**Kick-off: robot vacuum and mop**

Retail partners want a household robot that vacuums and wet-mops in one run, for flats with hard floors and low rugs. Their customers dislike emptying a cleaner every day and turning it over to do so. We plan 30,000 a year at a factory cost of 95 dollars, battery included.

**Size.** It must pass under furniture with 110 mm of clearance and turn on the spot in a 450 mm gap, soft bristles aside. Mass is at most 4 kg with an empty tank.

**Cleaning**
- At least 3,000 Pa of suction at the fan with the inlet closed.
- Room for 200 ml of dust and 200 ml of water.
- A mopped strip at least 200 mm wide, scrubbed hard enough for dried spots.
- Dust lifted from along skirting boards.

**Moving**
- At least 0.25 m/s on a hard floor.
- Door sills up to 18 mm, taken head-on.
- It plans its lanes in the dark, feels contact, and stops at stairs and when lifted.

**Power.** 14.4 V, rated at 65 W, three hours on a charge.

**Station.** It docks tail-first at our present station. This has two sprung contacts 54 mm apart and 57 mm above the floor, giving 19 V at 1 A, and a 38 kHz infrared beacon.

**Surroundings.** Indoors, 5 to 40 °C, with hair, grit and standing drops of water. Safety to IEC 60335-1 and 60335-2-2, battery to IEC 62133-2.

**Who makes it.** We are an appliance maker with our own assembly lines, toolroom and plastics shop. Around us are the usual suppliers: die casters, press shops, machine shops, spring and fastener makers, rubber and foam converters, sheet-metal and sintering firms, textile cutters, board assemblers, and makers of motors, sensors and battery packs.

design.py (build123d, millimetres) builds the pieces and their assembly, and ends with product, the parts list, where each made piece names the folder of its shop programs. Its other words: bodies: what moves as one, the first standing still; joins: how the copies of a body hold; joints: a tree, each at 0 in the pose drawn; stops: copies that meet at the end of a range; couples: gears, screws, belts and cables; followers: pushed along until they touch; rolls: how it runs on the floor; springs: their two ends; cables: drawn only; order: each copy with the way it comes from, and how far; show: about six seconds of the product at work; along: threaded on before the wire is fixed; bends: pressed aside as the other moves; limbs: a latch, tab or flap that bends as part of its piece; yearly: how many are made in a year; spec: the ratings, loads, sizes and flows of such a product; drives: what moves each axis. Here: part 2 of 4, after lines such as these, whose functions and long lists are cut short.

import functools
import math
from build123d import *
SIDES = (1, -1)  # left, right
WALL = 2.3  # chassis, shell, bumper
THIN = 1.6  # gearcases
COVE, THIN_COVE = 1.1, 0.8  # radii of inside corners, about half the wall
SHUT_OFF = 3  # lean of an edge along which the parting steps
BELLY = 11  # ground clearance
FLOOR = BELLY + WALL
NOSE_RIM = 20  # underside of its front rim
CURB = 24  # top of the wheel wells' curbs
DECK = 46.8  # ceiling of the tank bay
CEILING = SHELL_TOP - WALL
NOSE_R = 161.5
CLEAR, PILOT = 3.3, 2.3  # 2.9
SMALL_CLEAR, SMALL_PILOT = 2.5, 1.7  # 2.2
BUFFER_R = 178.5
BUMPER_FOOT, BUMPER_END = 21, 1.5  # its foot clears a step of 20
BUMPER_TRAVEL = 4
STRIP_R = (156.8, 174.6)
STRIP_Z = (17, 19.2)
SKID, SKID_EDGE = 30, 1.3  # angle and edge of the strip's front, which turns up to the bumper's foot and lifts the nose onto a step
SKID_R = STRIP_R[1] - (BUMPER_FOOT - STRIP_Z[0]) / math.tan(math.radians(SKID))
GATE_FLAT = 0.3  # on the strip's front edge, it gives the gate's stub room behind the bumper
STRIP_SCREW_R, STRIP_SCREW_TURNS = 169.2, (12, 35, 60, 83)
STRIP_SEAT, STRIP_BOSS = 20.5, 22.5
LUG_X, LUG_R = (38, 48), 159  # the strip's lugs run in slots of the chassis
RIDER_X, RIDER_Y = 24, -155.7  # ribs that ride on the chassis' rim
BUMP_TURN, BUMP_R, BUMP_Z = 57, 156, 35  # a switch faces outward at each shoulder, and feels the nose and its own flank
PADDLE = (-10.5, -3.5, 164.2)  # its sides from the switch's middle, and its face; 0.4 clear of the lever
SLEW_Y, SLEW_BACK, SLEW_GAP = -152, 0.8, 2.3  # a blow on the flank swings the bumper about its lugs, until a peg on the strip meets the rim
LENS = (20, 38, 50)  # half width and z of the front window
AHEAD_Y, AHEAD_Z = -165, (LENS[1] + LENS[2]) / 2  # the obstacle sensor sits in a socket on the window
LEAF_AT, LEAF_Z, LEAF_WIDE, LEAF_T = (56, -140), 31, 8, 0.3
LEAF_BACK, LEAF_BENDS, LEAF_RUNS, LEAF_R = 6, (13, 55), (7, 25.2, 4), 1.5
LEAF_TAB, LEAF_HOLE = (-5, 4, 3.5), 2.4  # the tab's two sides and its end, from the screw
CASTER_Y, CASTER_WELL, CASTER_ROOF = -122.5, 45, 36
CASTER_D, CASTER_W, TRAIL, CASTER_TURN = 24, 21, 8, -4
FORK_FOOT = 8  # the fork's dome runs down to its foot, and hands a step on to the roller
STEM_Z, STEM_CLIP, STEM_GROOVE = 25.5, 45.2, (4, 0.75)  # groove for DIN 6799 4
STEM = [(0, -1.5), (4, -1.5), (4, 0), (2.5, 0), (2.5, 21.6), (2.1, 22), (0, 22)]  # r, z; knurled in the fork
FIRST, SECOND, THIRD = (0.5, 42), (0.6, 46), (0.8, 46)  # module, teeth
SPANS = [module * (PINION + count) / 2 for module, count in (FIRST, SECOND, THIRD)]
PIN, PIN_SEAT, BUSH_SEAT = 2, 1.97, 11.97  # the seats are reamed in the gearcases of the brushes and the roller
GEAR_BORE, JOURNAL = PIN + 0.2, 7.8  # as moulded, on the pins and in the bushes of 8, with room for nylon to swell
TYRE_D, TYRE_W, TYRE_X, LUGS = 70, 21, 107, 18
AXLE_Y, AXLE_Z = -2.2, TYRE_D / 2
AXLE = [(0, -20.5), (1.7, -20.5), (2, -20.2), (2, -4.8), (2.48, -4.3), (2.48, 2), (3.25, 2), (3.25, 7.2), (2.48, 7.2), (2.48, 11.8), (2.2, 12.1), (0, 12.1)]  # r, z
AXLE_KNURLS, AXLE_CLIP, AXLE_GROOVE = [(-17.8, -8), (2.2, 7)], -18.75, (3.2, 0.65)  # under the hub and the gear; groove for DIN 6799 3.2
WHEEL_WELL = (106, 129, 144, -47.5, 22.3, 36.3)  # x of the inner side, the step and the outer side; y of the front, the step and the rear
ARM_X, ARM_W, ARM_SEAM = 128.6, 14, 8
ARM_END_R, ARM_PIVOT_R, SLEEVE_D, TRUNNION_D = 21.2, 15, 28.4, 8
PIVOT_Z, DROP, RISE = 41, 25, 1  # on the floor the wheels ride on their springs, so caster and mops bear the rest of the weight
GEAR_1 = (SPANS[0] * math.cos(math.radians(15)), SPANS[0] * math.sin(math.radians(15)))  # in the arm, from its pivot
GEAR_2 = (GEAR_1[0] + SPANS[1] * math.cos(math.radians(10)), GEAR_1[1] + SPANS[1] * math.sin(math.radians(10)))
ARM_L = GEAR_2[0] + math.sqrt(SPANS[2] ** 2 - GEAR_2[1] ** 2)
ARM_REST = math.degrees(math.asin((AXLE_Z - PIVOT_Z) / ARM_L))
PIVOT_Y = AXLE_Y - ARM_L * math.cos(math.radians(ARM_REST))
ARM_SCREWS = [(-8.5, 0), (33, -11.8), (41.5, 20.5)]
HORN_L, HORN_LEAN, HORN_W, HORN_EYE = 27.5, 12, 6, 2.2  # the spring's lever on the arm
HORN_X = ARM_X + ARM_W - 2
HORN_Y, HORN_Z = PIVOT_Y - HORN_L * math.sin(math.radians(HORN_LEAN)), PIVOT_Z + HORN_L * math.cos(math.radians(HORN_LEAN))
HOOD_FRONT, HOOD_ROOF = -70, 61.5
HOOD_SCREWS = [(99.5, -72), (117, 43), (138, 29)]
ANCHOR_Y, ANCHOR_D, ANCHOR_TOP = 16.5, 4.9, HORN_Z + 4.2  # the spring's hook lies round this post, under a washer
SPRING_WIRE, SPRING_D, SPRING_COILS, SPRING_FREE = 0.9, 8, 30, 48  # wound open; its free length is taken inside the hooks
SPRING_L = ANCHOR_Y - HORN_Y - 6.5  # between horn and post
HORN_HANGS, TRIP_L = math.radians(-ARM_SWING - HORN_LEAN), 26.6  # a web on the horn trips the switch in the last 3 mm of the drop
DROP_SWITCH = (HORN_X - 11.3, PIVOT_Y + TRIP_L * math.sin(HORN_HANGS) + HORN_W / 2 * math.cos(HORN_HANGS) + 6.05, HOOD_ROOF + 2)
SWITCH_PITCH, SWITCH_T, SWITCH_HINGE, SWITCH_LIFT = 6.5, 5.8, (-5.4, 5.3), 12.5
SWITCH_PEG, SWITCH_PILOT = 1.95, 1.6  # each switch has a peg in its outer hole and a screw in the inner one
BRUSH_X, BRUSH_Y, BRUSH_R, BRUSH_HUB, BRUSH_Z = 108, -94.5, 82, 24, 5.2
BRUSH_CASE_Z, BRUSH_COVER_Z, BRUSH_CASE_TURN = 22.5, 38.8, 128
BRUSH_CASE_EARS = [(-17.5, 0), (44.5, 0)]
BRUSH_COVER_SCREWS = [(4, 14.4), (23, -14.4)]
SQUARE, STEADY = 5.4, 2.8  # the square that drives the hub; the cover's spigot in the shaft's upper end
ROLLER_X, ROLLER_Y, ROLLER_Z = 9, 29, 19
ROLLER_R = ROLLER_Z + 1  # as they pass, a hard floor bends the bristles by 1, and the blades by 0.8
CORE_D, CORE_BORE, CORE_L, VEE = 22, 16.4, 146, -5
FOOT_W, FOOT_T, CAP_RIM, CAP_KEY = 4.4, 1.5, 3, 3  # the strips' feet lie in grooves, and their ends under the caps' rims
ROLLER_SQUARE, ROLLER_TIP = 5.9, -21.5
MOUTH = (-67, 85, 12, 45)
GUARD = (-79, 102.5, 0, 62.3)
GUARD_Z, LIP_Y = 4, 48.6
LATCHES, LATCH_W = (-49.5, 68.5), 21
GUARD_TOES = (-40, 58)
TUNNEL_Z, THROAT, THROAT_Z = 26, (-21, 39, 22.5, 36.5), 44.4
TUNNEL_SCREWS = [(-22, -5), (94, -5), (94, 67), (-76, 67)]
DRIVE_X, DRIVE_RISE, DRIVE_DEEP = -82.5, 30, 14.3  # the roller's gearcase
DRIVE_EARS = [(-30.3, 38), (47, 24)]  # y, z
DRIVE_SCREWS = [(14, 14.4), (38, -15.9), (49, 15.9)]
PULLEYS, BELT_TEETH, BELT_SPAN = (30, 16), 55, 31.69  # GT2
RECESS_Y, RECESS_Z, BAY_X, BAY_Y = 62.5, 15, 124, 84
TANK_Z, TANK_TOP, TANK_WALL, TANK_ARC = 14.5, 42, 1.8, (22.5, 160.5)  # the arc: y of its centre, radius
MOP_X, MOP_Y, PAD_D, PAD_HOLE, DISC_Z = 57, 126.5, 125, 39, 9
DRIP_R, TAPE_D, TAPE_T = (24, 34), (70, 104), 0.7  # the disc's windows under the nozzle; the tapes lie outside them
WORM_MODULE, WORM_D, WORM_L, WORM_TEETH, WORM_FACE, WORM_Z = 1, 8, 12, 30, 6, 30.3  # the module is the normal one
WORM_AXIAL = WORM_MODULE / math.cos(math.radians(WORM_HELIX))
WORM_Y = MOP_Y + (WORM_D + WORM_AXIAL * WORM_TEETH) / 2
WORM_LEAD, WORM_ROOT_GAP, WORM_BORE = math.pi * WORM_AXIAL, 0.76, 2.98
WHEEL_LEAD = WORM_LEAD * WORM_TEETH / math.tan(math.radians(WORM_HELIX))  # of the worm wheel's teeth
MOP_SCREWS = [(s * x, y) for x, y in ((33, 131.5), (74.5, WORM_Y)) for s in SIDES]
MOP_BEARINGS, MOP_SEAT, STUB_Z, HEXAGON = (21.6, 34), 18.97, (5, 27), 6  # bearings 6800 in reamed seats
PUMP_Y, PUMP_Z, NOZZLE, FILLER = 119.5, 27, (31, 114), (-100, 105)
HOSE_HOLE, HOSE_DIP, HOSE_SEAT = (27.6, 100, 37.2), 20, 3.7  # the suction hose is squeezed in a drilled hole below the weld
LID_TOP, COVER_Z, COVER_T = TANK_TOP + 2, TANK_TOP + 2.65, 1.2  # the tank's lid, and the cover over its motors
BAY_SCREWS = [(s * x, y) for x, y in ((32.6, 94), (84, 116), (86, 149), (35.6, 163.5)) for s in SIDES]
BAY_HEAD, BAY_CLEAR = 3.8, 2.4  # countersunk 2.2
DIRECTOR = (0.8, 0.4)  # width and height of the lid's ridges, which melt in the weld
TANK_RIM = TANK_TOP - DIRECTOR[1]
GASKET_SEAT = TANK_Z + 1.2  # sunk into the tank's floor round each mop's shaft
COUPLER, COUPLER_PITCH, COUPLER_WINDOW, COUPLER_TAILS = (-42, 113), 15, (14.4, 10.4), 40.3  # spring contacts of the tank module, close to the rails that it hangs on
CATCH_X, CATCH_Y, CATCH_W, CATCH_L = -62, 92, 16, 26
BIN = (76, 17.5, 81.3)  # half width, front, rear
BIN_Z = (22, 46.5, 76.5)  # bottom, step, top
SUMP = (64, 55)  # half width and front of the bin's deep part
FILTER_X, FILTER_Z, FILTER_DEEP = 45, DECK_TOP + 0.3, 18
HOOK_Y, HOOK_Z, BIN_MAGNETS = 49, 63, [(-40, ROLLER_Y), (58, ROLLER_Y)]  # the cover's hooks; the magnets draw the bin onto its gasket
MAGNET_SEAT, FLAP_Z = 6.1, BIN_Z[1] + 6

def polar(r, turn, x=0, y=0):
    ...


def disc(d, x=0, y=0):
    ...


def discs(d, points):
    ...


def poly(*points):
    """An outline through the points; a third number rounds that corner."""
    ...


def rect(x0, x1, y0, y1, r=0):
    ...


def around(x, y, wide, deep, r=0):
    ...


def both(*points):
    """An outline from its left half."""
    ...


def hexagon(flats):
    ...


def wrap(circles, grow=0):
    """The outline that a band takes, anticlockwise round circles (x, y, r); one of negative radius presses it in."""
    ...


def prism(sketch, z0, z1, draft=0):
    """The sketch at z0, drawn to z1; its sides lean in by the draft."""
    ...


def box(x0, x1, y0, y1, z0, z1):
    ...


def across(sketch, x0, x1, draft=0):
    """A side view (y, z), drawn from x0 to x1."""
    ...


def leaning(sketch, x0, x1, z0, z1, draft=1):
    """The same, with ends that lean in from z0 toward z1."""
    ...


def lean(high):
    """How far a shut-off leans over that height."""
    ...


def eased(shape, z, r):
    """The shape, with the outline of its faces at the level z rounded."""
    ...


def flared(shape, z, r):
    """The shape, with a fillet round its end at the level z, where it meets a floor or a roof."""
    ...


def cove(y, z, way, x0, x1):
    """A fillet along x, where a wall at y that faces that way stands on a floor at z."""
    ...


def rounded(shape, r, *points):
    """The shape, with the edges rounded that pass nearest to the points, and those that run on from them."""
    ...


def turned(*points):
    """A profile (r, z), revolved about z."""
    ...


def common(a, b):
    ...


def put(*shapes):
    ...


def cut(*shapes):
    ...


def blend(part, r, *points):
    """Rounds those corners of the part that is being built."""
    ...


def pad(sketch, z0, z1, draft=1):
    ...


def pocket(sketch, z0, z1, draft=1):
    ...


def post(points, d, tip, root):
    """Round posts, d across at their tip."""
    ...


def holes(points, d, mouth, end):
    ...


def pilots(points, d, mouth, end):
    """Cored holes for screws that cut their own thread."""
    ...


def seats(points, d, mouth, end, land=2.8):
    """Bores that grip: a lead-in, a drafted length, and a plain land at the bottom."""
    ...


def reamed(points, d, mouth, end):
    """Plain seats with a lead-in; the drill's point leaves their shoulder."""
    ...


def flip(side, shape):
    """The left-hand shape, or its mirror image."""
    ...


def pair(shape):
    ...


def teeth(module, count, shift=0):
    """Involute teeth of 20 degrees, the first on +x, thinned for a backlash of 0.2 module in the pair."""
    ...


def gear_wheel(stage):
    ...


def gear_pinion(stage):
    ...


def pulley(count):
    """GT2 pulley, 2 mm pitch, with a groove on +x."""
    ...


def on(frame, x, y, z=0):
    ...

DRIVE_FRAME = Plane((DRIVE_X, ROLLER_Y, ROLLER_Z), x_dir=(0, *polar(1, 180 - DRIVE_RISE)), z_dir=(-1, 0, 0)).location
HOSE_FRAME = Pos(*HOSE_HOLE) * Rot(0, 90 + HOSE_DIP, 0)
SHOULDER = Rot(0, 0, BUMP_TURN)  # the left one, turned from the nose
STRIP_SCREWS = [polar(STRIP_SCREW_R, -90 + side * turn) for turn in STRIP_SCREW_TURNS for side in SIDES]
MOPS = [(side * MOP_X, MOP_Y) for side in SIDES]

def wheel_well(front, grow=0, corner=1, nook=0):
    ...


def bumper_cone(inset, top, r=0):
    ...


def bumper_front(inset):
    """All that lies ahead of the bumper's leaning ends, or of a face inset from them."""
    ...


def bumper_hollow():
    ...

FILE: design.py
def bumper_middle():
    return prism(disc(314), BUMPER_FOOT - 2, 90, 0) + prism(rect(-165.2, 165.2, -6, 20), BUMPER_FOOT - 2, 90, 0.5)  # its ends have room to swing


def lens_window(grow=0):
    half, z0, z1 = LENS
    return Plane.XZ.location * prism(rect(-half - grow, half + grow, z0 - grow, z1 + grow, 3 + grow), 160, 220)


def make_bumper():
    top = CEILING - 0.4
    with BuildPart() as bumper:
        put(common(bumper_cone(0, top, 5), bumper_front(0)))
        cut(bumper_hollow())
        cut(bumper_middle(), lens_window())
        ties = [Rot(0, 0, side * turn) * rect(-0.9, 0.9, -180, -STRIP_SCREW_R) for turn in STRIP_SCREW_TURNS for side in SIDES]
        ribs = pair(rect(RIDER_X - 0.6, RIDER_X + 0.6, -180, RIDER_Y)) + pair(rect(157.2, 180, -9.6, -8.4))  # they ride on the chassis' rim
        put(*[common(solid, bumper_cone(1, top - 1, 4)) for solid in [*prism(ribs, NOSE_RIM + WALL + 0.2, top - 1.5, -0.5).solids(), *prism(ties, STRIP_BOSS + 1, top - 1.5, -0.5).solids()]])
        x0, x1, face = PADDLE
        paddle = SHOULDER * prism(rect(x0, x1, -face - 1.2, -face) + around((x0 + x1) / 2, -face - 8, 1.2, 15), BUMP_Z, top - 1.5, -0.5)
        put(*pair(common(paddle, bumper_cone(1, top - 1, 4))), post(STRIP_SCREWS, 4.6, STRIP_BOSS, top - 1))
        roots = [(RIDER_X + way, -173, AHEAD_Z) for way in SIDES] + [(174, way - 9, AHEAD_Z) for way in SIDES] + [on(SHOULDER, (x0 + x1) / 2 + way, -174, 55) for way in SIDES]
        blend(bumper.part, 0.6, *[(side * x, y, z) for x, y, z in roots for side in SIDES])
        cut(pilots(STRIP_SCREWS, SMALL_PILOT, STRIP_BOSS, STRIP_BOSS + 10))
    return bumper.part


def strip_top():
    """The strip's upper face (r, z), from its front edge inward."""
    return (STRIP_R[1], BUMPER_FOOT + SKID_EDGE), (SKID_R, STRIP_Z[1]), (STRIP_R[0], STRIP_Z[1])


def make_bumper_strip():
    (r0, r1), (z0, z1) = STRIP_R, STRIP_Z
    hub = wrap([(BRUSH_X, BRUSH_Y, 16.5), (BRUSH_X, BRUSH_Y - BUMPER_TRAVEL, 16)])
    cliff = poly((140, -61), (156.4, -53.8, 2), (162.2, -26.5, 2), (157.5, -17), (140, -17))
    with BuildPart() as strip:
        put(common(turned((r0, z0), (r1, z0), *strip_top()), prism(both((200, GATE_FLAT - r1), (200, 9.5), (160, -6.5), (150, -10.5)), 0, 30)))
        pocket(pair(hub) + pair(cliff) + [disc(220, 0, -48.9)], z0, z1, 0)  # it passes the hubs and the sensors when pushed
        pad(discs(7, STRIP_SCREWS), z1, STRIP_BOSS)
        cut(turned((SKID_R, z0), (r1, z0), (r1, BUMPER_FOOT)))
        pad(pair((rect(LUG_X[0] + 0.3, LUG_X[1] - 0.3, -170, -140) & disc(2 * LUG_R)) - disc(2 * r0)), z1, NOSE_RIM + WALL, 0)
        pad(pair(SHOULDER * disc(3, 0, -NOSE_R - SLEW_GAP - 1.5)), z1, NOSE_RIM + WALL - 0.2, 0)  # these pegs end its swing
        cut(prism(discs(4.8, STRIP_SCREWS), z0, STRIP_SEAT, 1), holes(STRIP_SCREWS, SMALL_CLEAR, z0, STRIP_BOSS))
    return strip.part


def make_buffer():
    with BuildPart() as buffer:
        put(common(turned((170, 26), (BUFFER_R, 26, 0.6), (BUFFER_R, 31, 0.6), (170, 31)), prism(poly((0, 0), polar(300, -172), (-300, -300), (300, -300), polar(300, -8)), 20, 40)))
        cut(bumper_cone(0, 60))
    return buffer.part


def make_lens():
    with BuildPart() as lens:
        put(common(bumper_cone(0, 70) - bumper_cone(WALL, 71), lens_window(-0.1)))
        put(common(bumper_cone(WALL, 70) - bumper_cone(WALL + 1.2, 71), lens_window(2)) - lens_window(-2))
        put(Plane.XZ.location * prism(around(0, AHEAD_Z, 26.4, 6.4, 1.5), 10 - AHEAD_Y, 1 - AHEAD_Y, 1))
        blend(lens.part, 0.7, (0, AHEAD_Y - 9.5, AHEAD_Z + 3.2))
        cut(Plane.XZ.location * prism(around(0, AHEAD_Z, 23.6, 3.6, 0.4), -AHEAD_Y, 9.3 - AHEAD_Y, 0.5))
    return lens.part


def leaf_line(offset):
    """Corners of the leaf spring's face, seen from above, from its screw hole."""
    points, heading = [(LEAF_TAB[0], -LEAF_BACK)], 0
    for run, bend in zip((LEAF_RUNS[0] - LEAF_TAB[0], *LEAF_RUNS[1:]), (-LEAF_BENDS[0], LEAF_BENDS[1], 0)):
        points.append(polar(run, heading, *points[-1]))
        heading += bend
    normals = [(90, 1), (90 - LEAF_BENDS[0] / 2, math.cos(math.radians(LEAF_BENDS[0] / 2))), (90 - LEAF_BENDS[0] + LEAF_BENDS[1] / 2, math.cos(math.radians(LEAF_BENDS[1] / 2))), (90 + heading, 1)]
    return [polar(offset / lean, turn, *point) for point, (turn, lean) in zip(points, normals)]


def make_leaf_spring():
    t, r = LEAF_T, LEAF_R
    front, back = leaf_line(-t / 2), leaf_line(t / 2)
    y = t / 2 - LEAF_BACK
    with BuildPart() as leaf:
        pad(poly(front[0], (*front[1], r), (*front[2], r + t), front[3], back[3], (*back[2], r), (*back[1], r + t), back[0]), 0, LEAF_WIDE, 0)
        put(across(poly((y, 1), (y, -r, r), (LEAF_TAB[2], -r), (LEAF_TAB[2], -r - t), (y - t, -r - t, r + t), (y - t, 1)), *LEAF_TAB[:2]))
        cut(holes([(0, 0)], LEAF_HOLE, -3, 0))
    return leaf.part


# Caster
def arched(half, r, end):
    """Straight sides, and a front that is an arc."""
    return (disc(2 * r, 0, 11.5) & rect(-half, half, -30, 5)) + rect(-half, half, 5, end)


def caster_pocket():
    return eased(rounded(prism(arched(11.5, 18, 60), 7, STEM_Z, 1), 1.5, *[(side * 11.4, -2.2, 15) for side in SIDES]), STEM_Z, COVE)


def fork_room():
    """All that lies ahead of the fork's open end, which leans."""
    return across(poly((-30, 0), (13.2 + lean(20), 0), (13.2 - lean(20), 40), (-30, 40)), -30, 30)


def make_caster_fork():
    arch = arched(15.3, 20.4, 13.5)
    with BuildPart() as fork:
        put(common(turned((0, FORK_FOOT), (9, FORK_FOOT), (20.5, 17, 3), (20.6, 20), (0, 20)), prism(rect(-30, 30, -30, 12), 20, 0, 1)), prism(arch, 20, FORK_FOOT, 0.6))
        hollow = common(turned((0, FORK_FOOT + WALL), (8.5, FORK_FOOT + WALL), (18.4, 18.1, COVE), (18.5, 21), (0, 21)), prism(rect(-30, 30, -30, 6), 21, 0, 1)) - prism(arch, FORK_FOOT, 30, 1)
        cut(rounded(hollow, THIN_COVE, (0, -9, FORK_FOOT + WALL)))
        put(common(prism(arch, FORK_FOOT, STEM_Z + 2, 1), common(fork_room(), box(-30, 30, -30, 30, 20, 30))), post([(0, 0)], 9, CASTER_ROOF - 1, STEM_Z + 1))
        blend(fork.part, COVE, (0, 4.5, STEM_Z + 2))
        cut(caster_pocket(), seats([(0, 0)], 4.94, STEM_Z, CASTER_ROOF - 1, 6))
        cut(across(disc(3, TRAIL, CASTER_D / 2) + poly((TRAIL - 1.3, 11.5), (TRAIL - 1.8, 7), (TRAIL + 1.8, 7), (TRAIL + 1.3, 11.5)), -14.1, 14.1))  # the pin snaps in
    return fork.part


def make_caster_roller():
    r, half = CASTER_D / 2, CASTER_W / 2
    with BuildPart() as roller:
        with BuildSketch(Plane.XZ):
            with BuildLine():
                ThreePointArc((r - 1.6, -half), (r, 0), (r - 1.6, half))
                Polyline((r - 1.6, half), (1.7, half), (1.6, 4.5), (1.6, -4.5), (1.7, -half), (r - 1.6, -half))
            make_face()
        revolve(axis=Axis.Z)
        for side in SIDES:
            pocket(disc(17) - disc(7), side * half, side, 1)
    return roller.part


def make_caster_stem():
    with BuildPart() as stem:
        put(turned(*STEM))
        pocket(disc(6) - disc(STEM_GROOVE[0]), STEM_CLIP - STEM_Z, STEM_CLIP - STEM_Z + STEM_GROOVE[1], 0)
    return stem.part


# Wheel modules. An arm's x runs from its pivot to the axle, and its z outboard.
def arm_outline(grow=0):
    return wrap([(0, 0, ARM_PIVOT_R), (21, -41.5, -30), (ARM_L, 0, ARM_END_R), (*GEAR_2, 16.3)], grow)


def handed(side, shape):
    return shape if side > 0 else shape.mirror(Plane.XZ)


@functools.cache
def left_arm():
    outside, axle = arm_outline() + discs(7.4, ARM_SCREWS[1:]), [(ARM_L, 0)]
    with BuildPart() as arm:
        pad(outside, 0, ARM_SEAM)
        cut(eased(prism(arm_outline(-THIN) - discs(5.4, ARM_SCREWS), ARM_SEAM, THIN, 1), THIN, THIN_COVE))
        put(prism(disc(SLEEVE_D + 1.4), 0, -22.2, 0.8), prism(disc(SLEEVE_D), -22.2, -25, 1), post(axle, 12.4, -4.2, 0), prism(discs(4.5, [GEAR_1, GEAR_2]), THIN, 1.9))
        pad(discs(4.5, [GEAR_1, GEAR_2]), 0, -1)  # the pins' holes are blind in both halves
        cut(eased(prism(disc(25.1), -25, 0, 0.7), 0, THIN_COVE))  # the motor lies in the sleeve that the arm swings on
        blend(arm.part, THIN_COVE, (ARM_L, 6.2, 0))
        cut(seats(axle, 8.96, THIN, -3.2), holes(axle, 6, 0, -5), holes([(0, 0)], 6.6, -1, 2), holes([(0, 8.5), (0, -8.5)], 2.3, -1, 2))
        cut(holes([GEAR_1, GEAR_2], PIN_SEAT, 0, 2), pilots(ARM_SCREWS, SMALL_PILOT, ARM_SEAM, 1))
    return arm.part


def make_wheel_arm(side):
    with BuildPart() as arm:
        put(handed(side, left_arm()))
    return arm.part


def make_arm_cover(side):
    outside, axle, inner = arm_outline() + discs(7.4, ARM_SCREWS[1:]), [(ARM_L, 0)], ARM_W - THIN
    upright = Rot(0, 0, 90 + HORN_LEAN - ARM_REST)
    horn = upright * (wrap([(14, 0, HORN_W / 2), (HORN_L, 0, HORN_W / 2)]) - disc(HORN_EYE, HORN_L))
    with BuildPart() as cover:
        put(prism(outside, ARM_W, inner), prism(outside, inner, ARM_SEAM, 1), prism(horn, ARM_W, ARM_W - 4, 1))
        pad(upright * rect(17.5, TRIP_L + 0.1, 0.1 - HORN_W / 2, -1.15), ARM_W - 4, ARM_W - 10, 0.7)
        cut(eased(prism(arm_outline(-THIN), ARM_SEAM, inner, 1), inner, THIN_COVE) - prism(discs(6.8, ARM_SCREWS), ARM_SEAM, inner, -1))
        put(post(axle, 12.4, 7.4, inner), prism(discs(4.5, [GEAR_1, GEAR_2]), inner, inner - 0.2), prism(disc(11), ARM_W, ARM_W + 1.2, 5), prism(disc(TRUNNION_D), ARM_W, ARM_W + 4))
        pad(discs(4.5, [GEAR_1, GEAR_2]), ARM_W, ARM_W + 0.8)
        cut(seats(axle, 8.96, 7.4, inner), holes([GEAR_1, GEAR_2], PIN + 0.04, 12, ARM_W + 0.1), prism(disc(4.4), inner, ARM_W + 2.4, 1))
        cut(holes(ARM_SCREWS, 4.6, ARM_W + 2, 11.5), holes(ARM_SCREWS, SMALL_CLEAR, ARM_SEAM, ARM_W))
        add(handed(side, cover.part), mode=Mode.REPLACE)
    return cover.part


def hood_notches():
    """Upper halves of the arm's bearings."""
    notch = lambda r: wrap([(PIVOT_Y, PIVOT_Z, r), (PIVOT_Y, PIVOT_Z - 40, r + lean(40))]) & rect(-100, 0, CURB - 1, 100)
    return [leaning(notch(d / 2 + 0.15), x0, x1, CURB - 1, 70, SHUT_OFF) for d, x0, x1 in ((SLEEVE_D, WHEEL_WELL[0] - 6, WHEEL_WELL[0] + 3), (TRUNNION_D, WHEEL_WELL[2] - 2, WHEEL_WELL[2] + 6))]


def make_wheel_housing(side):
    inner, step, outer, _, _, rear = WHEEL_WELL
    roof, r = HOOD_ROOF + 2, TYRE_D / 2 + 2.2
    stop = PIVOT_Y + (roof - PIVOT_Z) * math.tan(HORN_HANGS) + HORN_W / 2 / math.cos(HORN_HANGS)
    fender = lambda grow: common(across(disc(2 * (r + grow), AXLE_Y, AXLE_Z), 90, 140), prism(rect(inner - grow, step + grow, -60, rear + grow), CURB, 80, 0.5) - box(90, 140, -70, 50, 0, HOOD_ROOF - 2))
    x, y, z = DROP_SWITCH
    with BuildPart() as hood:
        put(prism(wheel_well(HOOD_FRONT, 2, nook=COVE), CURB, roof, 0.5), fender(2))
        pad([wrap([(*p, 4), (*q, 4)]) for p, q in zip(HOOD_SCREWS, ((inner + 2, -67.5), (117, rear - 3), (138, 19)))], CURB, CURB + 2, 0)
        cut(eased(prism(wheel_well(HOOD_FRONT, corner=1.5), CURB, HOOD_ROOF, 0.5), HOOD_ROOF, 1), rounded(fender(0), 1, *[(x, AXLE_Y, AXLE_Z + r) for x in (inner, step)]), *hood_notches())
        blend(hood.part, 1, *[(inner + 10, AXLE_Y + way * 27, roof) for way in SIDES])
        put(Rot(0, 0, -90) * cove(step + 1.6, roof, 1, -AXLE_Y - 24, 24 - AXLE_Y))
        pad(rect(step + 2, outer + 0.5, 4, 6), HOOD_ROOF, AXLE_Z + RISE + math.sqrt(ARM_END_R ** 2 - (3.9 - AXLE_Y) ** 2), 0)  # the arm's upper stop
        pocket(rect(HORN_X - 8.8, HORN_X + 2.5, HORN_Y - HORN_W / 2 - 1, stop), HOOD_ROOF - 1, roof, 0)  # its end is the lower stop
        put(post([(HORN_X, ANCHOR_Y)], ANCHOR_D, ANCHOR_TOP, roof), holes([(x + SWITCH_PITCH / 2, y)], SWITCH_PEG, z, z + 3), post([(x - SWITCH_PITCH / 2, y)], 4, z - 4.2, HOOD_ROOF))
        cut(pilots([(x - SWITCH_PITCH / 2, y)], SWITCH_PILOT, z, z - 4.2))
        cut(holes(HOOD_SCREWS, CLEAR, CURB, CURB + 2), pilots([(HORN_X, ANCHOR_Y)], SMALL_PILOT, ANCHOR_TOP, roof + 1.5))
        add(flip(side, hood.part), mode=Mode.REPLACE)
    return hood.part


def make_wheel_spring():
    with BuildPart() as spring:
        pad(disc(SPRING_D) - disc(SPRING_D - 2 * SPRING_WIRE), 0, SPRING_L, 0)
    return spring.part


def make_pinion(shaft=2):
    with BuildPart() as pinion:
        pad(gear_pinion(FIRST) - disc(shaft - 0.04), 0, 4.5, 0)
    return pinion.part


def make_first_gear():
    with BuildPart() as gear:
        pad(gear_wheel(FIRST), 2.4, 6, 0)
        pad(gear_pinion(SECOND), 6, 12.1, 0)
        pad(disc(5), 2.4, 2, 0)
        pocket(disc(16) - disc(6), 2.4, 4.2)
        pocket(disc(GEAR_BORE), 1, 13, 0)
    return gear.part


def make_second_gear():
    with BuildPart() as gear:
        pad(gear_wheel(SECOND), 7.4, 11.7, 0)
        pad(gear_pinion(THIRD), 7.4, 2, 0)
        pad(disc(5), 11.7, 12.1, 0)
        pocket(disc(22) - disc(6), 11.7, 9.4)
        pocket(disc(GEAR_BORE), 1, 13, 0)
    return gear.part


def make_axle_gear():
    with BuildPart() as gear:
        pad(gear_wheel(THIRD), 2.3, 6.9, 0)
        pad(disc(10.5), 2, 7.2, 0)
        pocket(disc(30) - disc(11.5), 6.9, 4.5)
        pocket(disc(6.42), 1, 8, 0)
    return gear.part


def make_axle():
    with BuildPart() as axle:
        put(turned(*AXLE))
        pocket(disc(6) - disc(AXLE_GROOVE[0]), AXLE_CLIP, AXLE_CLIP + AXLE_GROOVE[1], 0)
    return axle.part


def make_wheel_hub():
    with BuildPart() as hub:
        put(turned((0, 0.3), (30, 0.3), (30.3, TYRE_W / 2), (30, TYRE_W - 0.3), (28.1, TYRE_W - 0.3), (27.9, 2.4), (11, 2.4), (10.9, 5.5), (4.2, 5.5), (4.05, 16.8), (0, 16.8)))
        pad(disc(18.6) - disc(14.6), 5.5, TYRE_W - 0.5, 0.8)  # overhangs the arm's bearing boss and keeps hair out
        pad([Rot(0, 0, 60 * k) * rect(8.5, 29, -0.7, 0.7) for k in range(6)], 2.4, 12, 0.7)
        pocket(disc(18.2), 0.3, 3.5)  # the clip slides on from the side in here
        cut(holes([(0, 0)], 3.92, 13.7, 3.5), prism(disc(3.92), 13.7, 16.8, -10))  # it grips only where the axle is knurled
        pocket(disc(50) - disc(47), 0.3, 0.7, 0)
    return hub.part


def make_tyre():
    r, middle = TYRE_D / 2, TYRE_W / 2
    with BuildPart() as tyre:
        put(turned((30, 0), (r - 2, 0, 0.8), (r - 1.8, middle - 1), (r, middle - 0.8), (r, middle + 0.8), (r - 1.8, middle + 1), (r - 2, TYRE_W, 0.8), (30, TYRE_W), (30, TYRE_W - 0.3), (30.3, middle), (30, 0.3)))
        for side, shift in ((1, 0), (-1, 180 / LUGS)):  # two staggered rows of lugs, which run up to the middle rib to leave the mould
            lug = prism(rect(r - 3, r + 1, -3.3, 3.3) & disc(TYRE_D - 0.2), middle + side * 0.5, middle + side * (middle - 0.9), 1)
            put(*[Rot(0, 0, shift + 360 * k / LUGS) * lug for k in range(LUGS)])
    return tyre.part


# Side brushes. A gearcase's x runs from the brush's axis past the motor.
BRUSH_PINS = [(SPANS[0], 0), (2 * SPANS[0], 0)]
BRUSH_GEAR_Z, BRUSH_BUSH_Z, BRUSH_PIN_Z = (26.7, 30.2), 18.7, 23.3


def brush_case_outline(grow=0):
    return wrap([(0, 0, 13.1), (*BRUSH_PINS[1], 13.1)], grow)


def make_brush_case():
    floor, ear = BRUSH_CASE_Z + THIN, BRUSH_CASE_Z + 7
    outside = brush_case_outline() + discs(5.6, BRUSH_COVER_SCREWS)
    with BuildPart() as case:
        put(prism(outside, ear, BRUSH_CASE_Z, 0.8), prism(outside, ear, BRUSH_COVER_Z, 0.8), prism(wrap([(*p, 4) for p in BRUSH_CASE_EARS]), ear, ear + 2, 2))
        cut(eased(prism(brush_case_outline(-THIN), BRUSH_COVER_Z, floor, 1), floor, THIN_COVE))
        put(prism(disc(15.2), floor, 17.5, 1), prism(disc(15.2), floor, BRUSH_GEAR_Z[0] - 0.1, 1), *[post([p], 4.6, z - 0.1, floor) for p, z in zip(BRUSH_PINS, BRUSH_GEAR_Z)])
        cut(reamed([(0, 0)], BUSH_SEAT, BRUSH_GEAR_Z[0] - 0.1, BRUSH_BUSH_Z), prism(disc(9), 19, 17, 2), *[reamed([pin], PIN_SEAT, z - 0.1, BRUSH_PIN_Z) for pin, z in zip(BRUSH_PINS, BRUSH_GEAR_Z)])
        cut(holes(BRUSH_CASE_EARS, CLEAR, ear, ear + 2), pilots(BRUSH_COVER_SCREWS, SMALL_PILOT, BRUSH_COVER_Z, BRUSH_COVER_Z - 8))
    return case.part

def make_brush_cover():
    z, (x, _) = BRUSH_COVER_Z, BRUSH_PINS[0]
    with BuildPart() as cover:
        pad(brush_case_outline() + discs(5.6, BRUSH_COVER_SCREWS), z, z + THIN, 0)
        pad([(brush_case_outline(-THIN - 0.1) - brush_case_outline(-THIN - 1.3)) - around(x, 0, 8, 40), disc(4.6, *BRUSH_PINS[1])], z, z - 2, 0)
        shaft_top = BRUSH_GEAR_Z[0] + 3.4
        put(post([(0, 0)], 4.2, shaft_top, z), prism(disc(STEADY), shaft_top, shaft_top - 3))  # takes the shaft's upward thrust, and steadies it
        chamfer(cover.faces().sort_by(Axis.Z)[0].edges(), 0.3)
        cut(holes(BRUSH_PINS[1:], PIN + 0.04, z - 3, z + 0.7), holes([(x, 0)], 6.6, z, z + 2), holes([(x, 8.5), (x, -8.5)], 2.3, z, z + 2), holes(BRUSH_COVER_SCREWS, SMALL_CLEAR, z, z + 2))
    return cover.part


def make_brush_gear():
    with BuildPart() as gear:
        pad(gear_pinion(FIRST), 0, 3.7, 0)
        pad(gear_wheel(FIRST), 3.7, 6.2, 0)
        pad(disc(3.6), 6.2, 6.5, 0)
        pocket(disc(GEAR_BORE), -1, 7, 0)
    return gear.part


def make_brush_shaft():
    z = BRUSH_GEAR_Z[0] + 0.2
    with BuildPart() as shaft:
        pad(gear_wheel(FIRST), z, z + 3, 0)
        put(prism(disc(JOURNAL), z, BRUSH_BUSH_Z + 0.4), prism(disc(JOURNAL), BRUSH_BUSH_Z + 0.4, 15.1, 2))
        pad(around(0, 0, SQUARE, SQUARE, 0.5), 15.1, 6, 0.6)
        chamfer(shaft.faces().sort_by(Axis.Z)[0].edges(), 0.4)
        cut(prism(disc(STEADY + 0.3), z + 3, 15.6, 0.6), prism(disc(2.4), 6, 14, 1))
    return shaft.part


def make_felt_ring():
    with BuildPart() as ring:
        pad(disc(15) - disc(7.5), 15, 17.5, 0)
    return ring.part


def tuft_root():
    return box(19, 33, -1.8, 1.8, BRUSH_Z - 1, BRUSH_Z + 1)


def make_brush_hub():
    r, arm = BRUSH_HUB / 2, rect(10, 22, -2.8, 2.8) + rect(21, 28, -3.2, 3.2)
    with BuildPart() as hub:
        put(turned((0, 2.4), (r - 0.05, 2.4, 2.6), (r, BRUSH_Z), (r - 0.2, 15), (0, 15)))
        pad(wrap([(*polar(5, 60 + 120 * k), 4) for k in range(3)]), 2.4, 1.6, 30)
        put(*[prism([Rot(0, 0, 120 * k) * arm for k in range(3)], BRUSH_Z, BRUSH_Z + way * 2.2, 8) for way in SIDES])
        pocket(disc(19.6) - disc(9.8), 15, 5)
        pocket(around(0, 0, SQUARE - 0.25, SQUARE - 0.25, 0.4), 15, 5.5, 0.6)  # stretches over the shaft's square
        cut(*[Rot(0, 0, 120 * k) * tuft_root() for k in range(3)])
    return hub.part


# Roller. The gearcase's x runs from the roller's axis to the motor's, and its z outboard.
DRIVE_MOTOR, DRIVE_BUSH_Z = BELT_SPAN + SPANS[0], (-12.3, -4.3)


def drive_outline(grow=0):
    return wrap([(0, 0, 12.2), (DRIVE_MOTOR, 0, 15)], grow)


def make_roller_case():
    outside, into = drive_outline() + discs(5.6, DRIVE_SCREWS), DRIVE_FRAME.inverse()
    with BuildPart() as case:
        put(prism(outside, 0, DRIVE_DEEP, 0.7))
        for (y, z), root in zip(DRIVE_EARS, (-20, 35)):
            tip = y + math.copysign(4, y)
            pad(poly(*[on(into, DRIVE_X, *corner)[:2] for corner in ((root, z - 0.03), (tip, z - 0.03), (tip, z + 2.45), (root, z + 2.45))]), 0, 9, 0.6)
            cut(into * prism(wrap([(DRIVE_X - 5, y, CLEAR / 2), (DRIVE_X - 12, y, CLEAR / 2)]), z - 1, z + 3))
        cut(eased(prism(drive_outline(-THIN), DRIVE_DEEP, THIN, 0.7), THIN, THIN_COVE))
        put(prism(disc(15.1), 0, DRIVE_BUSH_Z[0], 0.8), prism(disc(4.5, BELT_SPAN), THIN, 1.9))
        cut(reamed([(0, 0)], BUSH_SEAT, *DRIVE_BUSH_Z), prism(disc(10), DRIVE_BUSH_Z[1], 2, 1), holes([(BELT_SPAN, 0)], PIN_SEAT, 0, 2))  # the cover holds the pin's other end
        cut(holes([(DRIVE_MOTOR, 0)], 10.1, 0, 2), holes([(DRIVE_MOTOR, 8), (DRIVE_MOTOR, -8)], 2.8, 0, 2), pilots(DRIVE_SCREWS, SMALL_PILOT, DRIVE_DEEP, 7))
    return case.part


def make_roller_cover():
    z = DRIVE_DEEP
    with BuildPart() as cover:
        pad(drive_outline() + discs(5.6, DRIVE_SCREWS), z, z + THIN, 0)
        pad((drive_outline(-THIN - 0.1) - drive_outline(-THIN - 1.3)) & rect(12, 70, -20, 20), z, z - 1.5, 0)
        pad(disc(8.4), z + THIN, z + 3.6, 0)
        pad(disc(4.5, BELT_SPAN), z + THIN, z + 2.8, 0)
        cut(holes([(0, 0)], 5.2, z, z + 4), holes([(BELT_SPAN, 0)], PIN + 0.04, z, z + 1.8), holes(DRIVE_SCREWS, SMALL_CLEAR, z, z + 2))
    return cover.part


def make_belt_gear():
    with BuildPart() as gear:
        pad(gear_wheel(FIRST), 2.4, 7, 0)
        pad(pulley(PULLEYS[1]), 7, 13.7, 0)
        put(prism(disc(5), 2.4, 2), prism(disc(5), 13.7, DRIVE_DEEP - 0.2))
        pocket(disc(16) - disc(6), 2.4, 5)
        pocket(disc(GEAR_BORE), 1, 15, 0)
    return gear.part


def make_roller_pulley():
    with BuildPart() as shaft:
        pad(pulley(PULLEYS[0]), 7, DRIVE_DEEP - 0.2, 0)
        pad(disc(20.4) & rect(-11, 9.8, -11, 11), 5.8, 7, 0)  # the flange has a flat for the gate
        put(prism(disc(9.4), 5.8, -4.1, 0.8), prism(disc(JOURNAL), -4.1, -12.1), prism(disc(JOURNAL), -12.1, -13, 2))
        pad(around(0, 0, ROLLER_SQUARE + 0.1, ROLLER_SQUARE + 0.1) & disc(JOURNAL - 0.1), -13, ROLLER_TIP, 0.5)
        chamfer(shaft.faces().sort_by(Axis.Z)[0].edges(), 0.3)
        pocket(disc(14) - disc(7), DRIVE_DEEP, 8)
        pad(disc(5), DRIVE_DEEP - 0.2, DRIVE_DEEP + 3.6, 0)
        cut(prism(disc(3.1), DRIVE_DEEP + 3.6, -6.5, 0.7), prism(disc(2.4), ROLLER_TIP, -8.2, 0.7))
    return shaft.part


def make_roller_housing():
    y, z, (x0, x1, y0, y1) = ROLLER_Y, TUNNEL_Z, THROAT
    tunnel, end = rect(MOUTH[0] - 4, MOUTH[1] + 4, y - 22.7, y + 22.7), rect(MOUTH[1], 101, y - 10.2, y + 10.2)
    ears = [wrap([(*TUNNEL_SCREWS[0], 4), (TUNNEL_SCREWS[0][0], 12, 6)]), wrap([(*TUNNEL_SCREWS[1], 4), (92, y, 8), (*TUNNEL_SCREWS[2], 4), (91, y, 8.5)][:3:2]) + rect(88, 94, 6.3, 51.7), wrap([(*TUNNEL_SCREWS[3], 4), (-73.5, 44, 6)])]
    roof = prism(tunnel, z + 2, 42, 1).solid()
    room = prism(rect(MOUTH[0] - 2, MOUTH[1] + 2, y - 20.7, y + 20.7), FLOOR - 0.2, 40, 0.5).solid()
    crown = lambda solid, r: solid.fillet(r, solid.edges().filter_by(Axis.X).group_by(Axis.Z)[-1])
    with BuildPart() as housing:
        put(prism(tunnel + end, z, BELLY + 2.1, 0.5), prism(tunnel + end + ears, z, z + 2), crown(roof, 12), prism(end, z + 2, z + 3.2))
        pad(rect(x0 - 3, x1 + 3, y0 - 3, y1 + 3, 4), 41, THROAT_Z, 0)
        put(post(BIN_MAGNETS, 9, BIN_Z[1], 41))
        blend(housing.part, 1, (x0 - 3, y, 42), *[(x, y + 4.5, 42) for x, y in BIN_MAGNETS])
        blend(housing.part, 1, (MOUTH[1] + 4, y, z + 3.2), *[(MOUTH[1] + 4, y + way * 10, ROLLER_Z) for way in SIDES])
        roots = [cove(y - 22.6, z + 2, -1, TUNNEL_SCREWS[0][0] - 4, TUNNEL_SCREWS[0][0] + 4), Rot(0, 0, 90) * cove(3.9 - MOUTH[0], z + 2, 1, y + 10, y + 22), Rot(0, 0, 90) * cove(-3.9 - MOUTH[1], z + 2, -1, y - 22, y + 22)]
        put(*roots, *[root.mirror(Plane.XY.offset(z + 1)) for root in roots])  # above and under the ears
        cut(holes(BIN_MAGNETS, MAGNET_SEAT, BIN_Z[1], BIN_Z[1] - 1.5), prism(discs(4.8, BIN_MAGNETS), BIN_Z[1] - 1.5, 42, 1))
        cut(rounded(crown(room, 10.5), 1, (MOUTH[0] - 2, y, 40), (MOUTH[1] + 2, y, 40)))
        cut(eased(prism(rect(MOUTH[1], 99, y - 8.2, y + 8.2, 1), FLOOR - 0.2, ROLLER_Z + 8, 0.5), ROLLER_Z + 8, 0.6))
        cut(across(disc(15.4, y, ROLLER_Z) + poly((y - 7.7, ROLLER_Z), (y - 7.9, 12), (y + 7.9, 12), (y + 7.7, ROLLER_Z)), MOUTH[0] - 6, MOUTH[0]))
        pocket(rect(x0, x1, y0, y1, 2), 39, THROAT_Z)
        cut(holes(TUNNEL_SCREWS, CLEAR, z, z + 2))
    return housing.part


def latch_profile():
    return poly((5.9, 12), (5.7, 23.5, 2.2), (0.5, 23.5, 2.2), (0.35, 19.5), (-0.85, 16.9), (-0.85, 16.4), (0.2, 16.4), (0.3, BELLY), (1.6, BELLY), (1.8, 22.1, 0.9), (4.4, 22.1, 0.9), (4.5, 12))


def make_guard():
    (x0, x1, y0, y1), (m0, m1, n0, n1) = GUARD, MOUTH
    top = BELLY + 2
    with BuildPart() as guard:
        pad(poly((x0, y0, 2), (x1, y0, 2), (x1, y1), (x0, y1)), BELLY, top, 0)
        put(common(across(poly((n0 - 3, BELLY), (n0 - 2.5, GUARD_Z), (n1 + 5, GUARD_Z), (y1, BELLY)), -90, 110), prism(rect(m0 - 3.5, m1 + 4, 0, 70), BELLY, 3, 2)))
        put(leaning(poly((12.5, BELLY), (18.5, 4.5, 3), (41.5, 4.5, 3), (46, BELLY)), x0, m0 - 2, BELLY, 0), across(poly((19, BELLY), (23, 9), (35, 9), (39, BELLY)), m1 + 2, x1))
        blend(guard.part, 1, (ROLLER_X, n0 - 3, BELLY), (m1 + 4, n1 + 5, BELLY))
        room = leaning(poly((n0 - 2.7, top), (n0 - 1, 9.5), (n0 - 0.6, GUARD_Z + 2, 0.5), (n1 + 4.5, GUARD_Z + 2, 1.2), (n1 + 4.7, top)), m0 - 1.5, m1 + 2, top, 3, 2)
        bulge = leaning(poly((14, top), (19.5, 6.5, 1.5), (40.5, 6.5, 1.5), (44.5, top)), x0 + 1.8, m0 - 3.2, top, 0)
        cut(rounded(room, 0.4, *[(x, ROLLER_Y, GUARD_Z + 2) for x in (m0, m1)]), rounded(bulge, 1, *[(x, ROLLER_Y, 6.5) for x in (x0, m0)]))
        cut(leaning(poly((n1 + 6.3, top), (n1 + 6.4, 7.1, THIN_COVE), (y1 - 2.5, 11.9, THIN_COVE), (y1 - 2.5, top)), m0 - 1.3, m1 + 1.8, top, 0))
        cut(box(m1 + 1, 99.2, ROLLER_Y - 8.2, ROLLER_Y + 8.2, BELLY, top) - box(0, 110, 0, 70, 0, BELLY + 0.9))
        cut(across(disc(15.6, ROLLER_Y, ROLLER_Z), x0 - 1, x0 + 2))
        pocket(rect(m0 - 2.1, m1 + 2.1, LIP_Y - 1.15, LIP_Y + 1.15), GUARD_Z, GUARD_Z + 1, 0)
        pocket([rect(m0, ROLLER_X - 2, n0, n1), rect(ROLLER_X + 2, m1, n0, n1)], GUARD_Z, GUARD_Z + 2.5, 0)
        cut(*[box(x - LATCH_W / 2, x + LATCH_W / 2, -1, 4.5, BELLY, top) for x in LATCHES])
        put(*[leaning(latch_profile(), x - LATCH_W / 2 + 1.5, x + LATCH_W / 2 - 1.5, BELLY - 1, 30, SHUT_OFF) for x in LATCHES])
        put(*[leaning(poly((y1 - 2.4, 12), (y1 - 0.2, 12), (y1 - 0.1, 17.5), (y1 + 2.3, 17.9), (y1 + 2.3, 19.5), (y1 - 2.2, 19.5)), x - 5, x + 5, BELLY - 1, 30, SHUT_OFF) for x in GUARD_TOES])
    return guard.part


def lip_section():
    y, z = LIP_Y, GUARD_Z
    return (y - 1.1, z + 1), (y - 1.1, z), (y + 0.1, z), (y + 1.2, 0.2), (y + 1.9, 0.2), (y + 1.1, z), (y + 1.1, z + 1)


def make_guard_lip():
    """Closes the gap behind the mouth, so that the roller throws nothing out to the rear."""
    with BuildPart() as lip:
        put(across(poly(*lip_section()), MOUTH[0] - 2, MOUTH[1] + 2))
    return lip.part


def vee(wide, half):
    """A strip along the roller that runs from -VEE in the middle to +VEE at both ends."""
    end = VEE * (4 * half / CORE_L - 1)
    return poly((-half, end - wide / 2), (0, -VEE - wide / 2), (half, end - wide / 2), (half, end + wide / 2), (0, -VEE + wide / 2), (-half, end + wide / 2))


def core_bore():
    """From the middle to the +x end, with keyways for the cap."""
    half = CORE_L / 2
    return across(disc(CORE_BORE), half, 0, 0.5) + across(around(0, 0, CAP_KEY + 0.1, CORE_BORE + 2.4), half, half - 8.5, 0.5)


def make_roller_core():
    groove = prism(vee(FOOT_W + 0.1, CORE_L / 2 + 1), 5, 12, -0.6) - across(disc(CORE_D - 2 * FOOT_T), -80, 80)
    with BuildPart() as core:
        put(across(disc(CORE_D), -CORE_L / 2, CORE_L / 2))
        cut(*pair(core_bore()), *[Rot(90 * k, 0, 0) * groove for k in range(4)])
    return core.part


def make_roller_cap(driven):
    """z = 0 is the core's end, and +z points out of it."""
    with BuildPart() as cap:
        put(prism(disc(25), 0, 2.2), prism(disc(25) - disc(CORE_D + 0.2), 0, -CAP_RIM))
        pad(disc(CORE_BORE - 0.1) + around(0, 0, CORE_BORE + 2.2, CAP_KEY), 0, -8, 0.5)
        pocket(disc(CORE_BORE - 2.8) - disc(10.6 if driven else 7), -8, 0)
        if driven:  # a plain land takes the square, and the mouth flares so that the roller can be swung in
            socket = around(0, 0, ROLLER_SQUARE + 0.2, ROLLER_SQUARE + 0.2, 0.4)
            cut(prism(socket, 0, -3), prism(socket, 0, 2.2, -10), prism(socket, -3, -5, 0.5))
        else:
            pocket(disc(2.96), 2.2, -6, 0)
    return cap.part


def make_roller_block():
    with BuildPart() as block:
        pad(rect(-8, 7, -7.9, 7.9, 2), 0, 10, 0.5)
        cut(holes([(0, 0)], 5.92, 0, 6), holes([(0, 0)], 4, 6, 8), prism([around(0, side * 5.4, 10, 1.6) for side in SIDES], 10, 2, 1))
    return block.part


def roller_foot():
    return common(prism(vee(FOOT_W, CORE_L / 2 - 0.5), 3, 20), across(disc(CORE_D) - disc(CORE_D - 2 * FOOT_T), -80, 80))


def make_blade():
    with BuildPart() as blade:
        put(roller_foot(), common(prism(vee(1.4, CORE_L / 2 - CAP_RIM - 0.5) - around(0, 0, 6, 30), 3, 20), across(disc(2 * ROLLER_R - 0.4) - disc(CORE_D - 1), -80, 80)))
    return blade.part


def tank_outline(grow=0, flange=False):
    x, y = BAY_X - 1 + grow, BAY_Y + 1 - grow
    side = [(x + 3.6, y, 2), (x + 3.6, 200)] if flange else [(x, y, 5 + grow), (x, 100), (x + 3.6, 107.5), (x + 3.6, 200)]
    return both(*side) & disc(2 * (TANK_ARC[1] + grow), 0, TANK_ARC[0])


def dry_bay(grow=0):
    """The room in the tank for the mop drive and the pump."""
    return both((26 + grow, 94 - grow, 3), (26 + grow, 104.3 - grow), (77.5 + grow, 104.3 - grow, 17 + grow), (80 + grow, 156.5 + grow, 5 + grow), (29 + grow, 156.5 + grow), (29 + grow, 163.5 + grow, 3))


def make_tank(drilled=True):
    floor, nozzles = TANK_Z + TANK_WALL, [(s * NOZZLE[0], NOZZLE[1]) for s in SIDES]
    with BuildPart() as tank:
        pad(tank_outline(), TANK_RIM, TANK_Z)
        chamfer(tank.faces().sort_by(Axis.Z)[0].edges(), 1.2)
        wet, dry = prism(tank_outline(-TANK_WALL) - dry_bay(1.4), TANK_RIM, floor, 0.7), prism(dry_bay(), TANK_RIM, floor, 0.7)
        corners = [(side * x, y, PUMP_Z) for x, y in ((BAY_X, 121), (27.4, 102.9), (30.4, 157.9)) for side in SIDES]
        cut(eased(rounded(wet, 2, *corners), floor, TANK_WALL / 2), eased(dry, floor, TANK_WALL / 2))
        pad([around(0, y, 44, 1.4) for y in (168, 174)], TANK_Z, TANK_Z - 0.7, 0)  # finger grips
        put(post(MOP_SCREWS, 5.8, WORM_Z - 2, floor), post(nozzles, 3, 20, floor), prism(around(*HOSE_HOLE[:2], 3.2, 7), TANK_RIM, floor, -0.7))
        put(*[prism(around(px, PUMP_Y, 1.8, 19), floor, PUMP_Z + 2, 0.5) - across(disc(15.5, PUMP_Y, PUMP_Z) + around(PUMP_Y, PUMP_Z + 3, 15.5, 6), -30, 30) for px in (-16, -5)])  # the pump's cradle
        cut(pilots(MOP_SCREWS, PILOT, WORM_Z - 2, floor + 0.5), holes(nozzles, 1.2, 20, TANK_Z), holes(MOPS, 14, TANK_Z, floor))
        pocket(discs(23, MOPS), floor, GASKET_SEAT, 0)
        if drilled:
            cut(HOSE_FRAME * prism(disc(HOSE_SEAT), -3.5, 3.5))
    return tank.part


def make_tank_lid():
    """It stands on an energy director along the middle of each of the tank's two rims; the ultrasonic weld melts these, and draws the tank up by 0.25."""
    z, top, wide = TANK_TOP, LID_TOP, DIRECTOR[0]
    with BuildPart() as lid:
        pad(tank_outline(flange=True) - dry_bay(), z, top, 0)
        pad((tank_outline(-TANK_WALL - 0.15) - tank_outline(-TANK_WALL - 1.35)) - around(0, 90, 80, 20), z, z - 2, 0)  # locates the weld, and traps its flash
        pad([tank_outline((wide - TANK_WALL) / 2) - tank_outline((-wide - TANK_WALL) / 2), dry_bay(0.7 + wide / 2) - dry_bay(0.7 - wide / 2)], z, TANK_RIM, 35)
        put(prism(disc(17.6, *FILLER), z, z - 4, 1), prism(pair(around(100, BAY_Y + 4, 20, 2)) + pair(around(92.5, 137, 2, 10)), top, DECK - 0.15))
        put(across(poly((CATCH_Y - 4, top), (CATCH_Y - 1.2, DECK - 0.8), (CATCH_Y, DECK - 0.8), (CATCH_Y, top)), CATCH_X - CATCH_W / 2, CATCH_X + CATCH_W / 2))  # the catch drops behind this
        put(prism(discs(5, BAY_SCREWS), top, COVER_Z), post(BAY_SCREWS, 4.8, z - 4.8, z))  # blind, so that no water gets past the screws
        cut(holes([FILLER], 14, top, z - 4), pilots(BAY_SCREWS, SMALL_PILOT, COVER_Z, z - 3.6), prism(dry_bay(3.7), top, COVER_Z - 1))
        pocket(disc(16, FILLER[0], FILLER[1] + 20), top, top - 0.7, 0)  # a dip under the plug's tab
    return lid.part


def make_bay_gasket():
    """Closed-cell foam, squeezed from 1.5 to 1."""
    with BuildPart() as gasket:
        pad(dry_bay(3.4) - dry_bay(0.2), 0, 1.5, 0)
    return gasket.part


def bay_cover_corners():
    half = (37, 89.5, 3), (37, 99.7, 3), (72, 99.7, 12), (88.5, 112, 8), (90.5, 151.5, 4), (80, 161.2, 6), (42, 161.2, 3), (40, 168, 3)
    return [*half, *[(-x, y, r) for x, y, r in reversed(half)]]


def make_bay_cover():
    """Seals the motors in, and spreads the mop motor's heat."""
    sunk = (BAY_HEAD - BAY_CLEAR) / 2
    with BuildPart() as cover:
        pad(poly(*bay_cover_corners()) - around(*COUPLER, *COUPLER_WINDOW, 1) - discs(BAY_CLEAR, BAY_SCREWS), 0, COVER_T, 0)
        pocket(discs(BAY_HEAD, BAY_SCREWS), COVER_T, COVER_T - sunk, 45)
    return cover.part


def make_boss_gasket():
    """Closed-cell foam between the worm gearcase and the tank's floor, squeezed from 1.5 to 1."""
    with BuildPart() as gasket:
        pad(disc(22) - disc(14), 0, 1.5, 0)
    return gasket.part


def make_tank_plug():
    with BuildPart() as plug:
        put(turned((0.65, 1.6), (9.5, 1.6), (9.5, 0), (7.35, 0), (7.3, -4.4), (6.6, -5.4), (5.3, -5.4), (5.2, 0), (0.65, 0)))  # the hole vents the tank
        pad(rect(-5, 5, 6, 22, 3), 1.6, 0.5, 0)  # the tab to pull it by
    return plug.part


def mop_case_outline():
    return rect(-70.2, 70.2, WORM_Y - 8.5, WORM_Y + 8.5, 1.5) + rect(-26, 26, WORM_Y - 15.9, WORM_Y + 15.9, 1.5) + discs(37.2, MOPS)


def mop_half(way, floor):
    """One half of the worm gearcase, from its joint face to the floor."""
    flange = mop_case_outline() + [wrap([(x, y, 3.8), (x - math.copysign(7, x), y + 6 * (y < WORM_Y), 3.8)]) for x, y in MOP_SCREWS]
    rooms = [rect(26, 64.5, WORM_Y - 6.9, WORM_Y + 6.9, 1), disc(34, MOP_X, MOP_Y)]
    with BuildPart() as half:
        put(prism(flange, WORM_Z, WORM_Z + 2 * way), prism(mop_case_outline(), WORM_Z + 2 * way, floor + way * THIN, 1))
        cut(*[room for outline in rooms for room in pair(eased(prism(outline, WORM_Z, floor, 1), floor, THIN_COVE))])
        cut(prism(around(0, WORM_Y, 47.6, 23.4) + around(0, WORM_Y, 43.4, 28.4), WORM_Z, floor + 3 * way, 1))  # its corners key the motor
        cut(across(disc(10, WORM_Y, WORM_Z), -27, 27), *pair(across(disc(6, WORM_Y, WORM_Z), 64, 68.6)), holes(MOP_SCREWS, CLEAR, WORM_Z - 3, WORM_Z + 3))
    return half.part


def make_mop_case():
    with BuildPart() as case:
        put(mop_half(-1, 23.6), post(MOPS, 22.4, TANK_Z + TANK_WALL + 0.4, 23), post(MOPS, 22.4, MOP_BEARINGS[0] + 5, 23))
        blend(case.part, THIN_COVE, *[(x, y - 11.2, z) for x, y in MOPS for z in (23.6 - THIN, 23.6)])
        cut(reamed(MOPS, MOP_SEAT, MOP_BEARINGS[0] + 5, MOP_BEARINGS[0]), prism(discs(16, MOPS), MOP_BEARINGS[0], MOP_BEARINGS[0] - 4, 1), prism(discs(13, MOPS), 18, 15, 2))
    return case.part


def make_mop_cover():
    z = MOP_BEARINGS[1]
    with BuildPart() as cover:
        put(mop_half(1, 37.2), post(MOPS, 22.4, z + 7.2, 38), post(MOPS, 22.4, z, 38))
        blend(cover.part, THIN_COVE, *[(x, y - 11.2, level) for x, y in MOPS for level in (37.2, 37.2 + THIN)])
        cut(reamed(MOPS, MOP_SEAT, z, z + 5), prism(discs(14.4, MOPS), z + 5, z + 7.2, 1))
    return cover.part


def make_worm_wheel(hand):
    """Its teeth slant with the thread of a worm of that hand, and run in grease; 0 gives the blank for the hob."""
    low, high, half = MOP_BEARINGS[0] + 5, MOP_BEARINGS[1], WORM_FACE / 2
    twist = hand * 360 * WORM_FACE / WHEEL_LEAD
    with BuildPart() as wheel:
        if hand:
            put(Solid.extrude_linear_with_rotation((Pos(0, 0, WORM_Z - half) * Rot(0, 0, -twist / 2) * teeth(WORM_AXIAL, WORM_TEETH)).face(), (0, 0, WORM_Z - half), (0, 0, WORM_FACE), twist))
        else:
            put(*[prism(disc(WORM_AXIAL * (WORM_TEETH + 2)), WORM_Z, WORM_Z + way * half, 0.5) for way in SIDES])
        put(turned((0, TANK_Z), (4.55, TANK_Z), (4.85, TANK_Z + 0.3), (5.02, low - 2.2), (5.02, low), (6, low), (6.1, WORM_Z), (6, high), (5.02, high), (5.02, high + 2.8), (4.95, high + 4.85), (4.8, high + 5), (0, high + 5)))
        cut(*[prism(disc(22.4) - disc(12.6), WORM_Z + way * half, WORM_Z + way * 1.2, 1) for way in SIDES])
        cut(prism(hexagon(HEXAGON + 0.08), STUB_Z[1], TANK_Z, -0.6), prism(disc(7.8), TANK_Z, TANK_Z + 1.6, 30), holes([(0, 0)], 7, STUB_Z[1], STUB_Z[1] + 2.8))
        cut(prism(disc(7), STUB_Z[1] + 2.8, high + 5, -1))  # the magnet goes in from above, and the stub pulls it onto the hexagon's flats
        put(Pos(0, 0, STUB_Z[1] + 3.05) * turned((3.6, -0.1), (3.32, 0.1), (3.32, 0.3), (3.6, 1.3)))  # a bead keeps it in, and strips off the core
    return wheel.part


def make_worm(hand):
    """hand: 1 for a right-hand thread, -1 for a left-hand one."""
    tip, root = WORM_D / 2 + WORM_MODULE, WORM_D / 2 - 1.25 * WORM_MODULE
    flank = (tip + 0.1 - root) * math.tan(math.radians(20))
    section = Plane.XZ.location * poly((root, -WORM_ROOT_GAP / 2), (tip + 0.1, -WORM_ROOT_GAP / 2 - flank), (tip + 0.1, WORM_ROOT_GAP / 2 + flank), (root, WORM_ROOT_GAP / 2)).face()
    groove = Solid.sweep(section, Wire([Edge.make_helix(WORM_LEAD, WORM_LEAD, root, lefthand=hand < 0)]), is_frenet=True)
    with BuildPart() as worm:
        put(Rot(0, 0, 40) * prism(disc(2 * tip) - disc(WORM_BORE), -WORM_L / 2, WORM_L / 2))
        for k in range(-3, 3):
            cut(Pos(0, 0, k * WORM_LEAD) * groove)
    return worm.part


def make_mop_disc():
    z = DISC_Z
    with BuildPart() as mop:
        put(turned((0, 2), (15, 2, 1), (15.3, 3), (16.5, 3), (16.65, z - 2 * TAPE_T), (DRIP_R[0] - 1, z - 2 * TAPE_T), (DRIP_R[0] - 0.9, z), (53, z), (52.9, z + 3.5), (51.4, z + 3.5), (51.3, z + 1.8), (14.9, z + 1.8), (14.6, 4), (0, 4)))
        put(post([(0, 0)], 10.4, TANK_Z, 3))  # the floor's push goes from this hub into the worm wheel
        put(prism([Rot(0, 0, 30 + 60 * k) * rect(4.5, 52, -0.6, 0.6) & disc(104) for k in range(6)], z + 1, z + 3.2), prism([Rot(0, 0, 30 + 60 * k) * rect(4.5, 15.5, -0.6, 0.6) for k in range(6)], z + 1, 3.5, -0.5))
        pocket(hexagon(HEXAGON), TANK_Z, STUB_Z[0], 0)
        pad(disc(2 * DRIP_R[1] + 2.8) - disc(2 * DRIP_R[1]), z + 1.8, z + 4.5)  # this dam stops what the spin throws outward
        spokes = [Rot(0, 0, 30 + 60 * k) * rect(0, 40, -1.6, 1.6) for k in range(6)]
        pocket(disc(2 * DRIP_R[1]) - disc(2 * DRIP_R[0]) - spokes, z + 1.8, z)  # the water falls through these onto the bare cloth
    return mop.part


def make_mop_stub():
    with BuildPart() as stub:
        pad(hexagon(HEXAGON), *STUB_Z, 0)
    return stub.part


def make_mop_cloth():
    with BuildPart() as cloth:
        pad(disc(109) - disc(PAD_HOLE), DISC_Z - 3.4, DISC_Z - 1.4, 0)
    return cloth.part


# Bin and air path. The gaskets are soft closed-cell foam; the silencer is reticulated foam of 20 pores to the inch, which costs some 150 Pa
def bin_room(inset):
    half, front, rear = BIN
    low, step, top = BIN_Z
    corner, cove = (1.5, THIN_COVE) if inset else (3, 2)
    return (eased(prism(rect(-half + inset, half - inset, front + inset, rear - inset, corner), top, step + inset, 0.5), step + inset, cove)
            + eased(prism(rect(-SUMP[0] + inset, SUMP[0] - inset, SUMP[1] + inset, rear - inset, corner), top, low + inset, 0.5), low + inset, cove))


def filter_notch():
    return prism(rect(-FILTER_X + 0.2, FILTER_X - 0.2, BIN[2] - 3, BIN[2] + 40), FILTER_Z, BIN_Z[2], -SHUT_OFF)


def make_bin():
    x0, x1, y0, y1 = THROAT
    with BuildPart() as dust:
        sump = prism(rect(0.3 - SUMP[0], SUMP[0] - 0.3, SUMP[1] + 0.3, BIN[2], 3), BIN_Z[1], BIN_Z[1] - 2, 1)
        put(bin_room(0), common(flared(sump, BIN_Z[1], THIN_COVE), box(-100, 100, 0, BIN[2] - 3.5, 0, 90)))
        cut(bin_room(1.8), filter_notch())
        put(flared(prism(rect(x0 - 2, x1 + 2, y0 - 3.5, y1 + 2, 2), BIN_Z[1] + 1.8, FLAP_Z, 1), BIN_Z[1] + 1.8, THIN_COVE))
        pad(pair(around(BIN[0] - 0.1, HOOK_Y, 1.8, 10)), BIN_Z[2], HOOK_Z, 0.5)
        pad(discs(9, BIN_MAGNETS), BIN_Z[1] + 1, BIN_Z[1] + 3)
        pocket(rect(*THROAT, 2), BIN_Z[1], FLAP_Z)
        cut(holes(BIN_MAGNETS, MAGNET_SEAT, BIN_Z[1], BIN_Z[1] + 1.5))
    return dust.part


def hook_cores():
    """Room for the steel that reaches through the cover onto the barbs; it leans on the three sides that shut."""
    x, low, top = BIN[0], HOOK_Z - 0.1, BIN_Z[2] + 1.8
    return pair(common(prism(rect(x - 0.1, x + 5, HOOK_Y - 4.6, HOOK_Y + 4.6), low, top, -SHUT_OFF), prism(rect(0, x + 1.3, 0, 100), top, low, 0.8)))
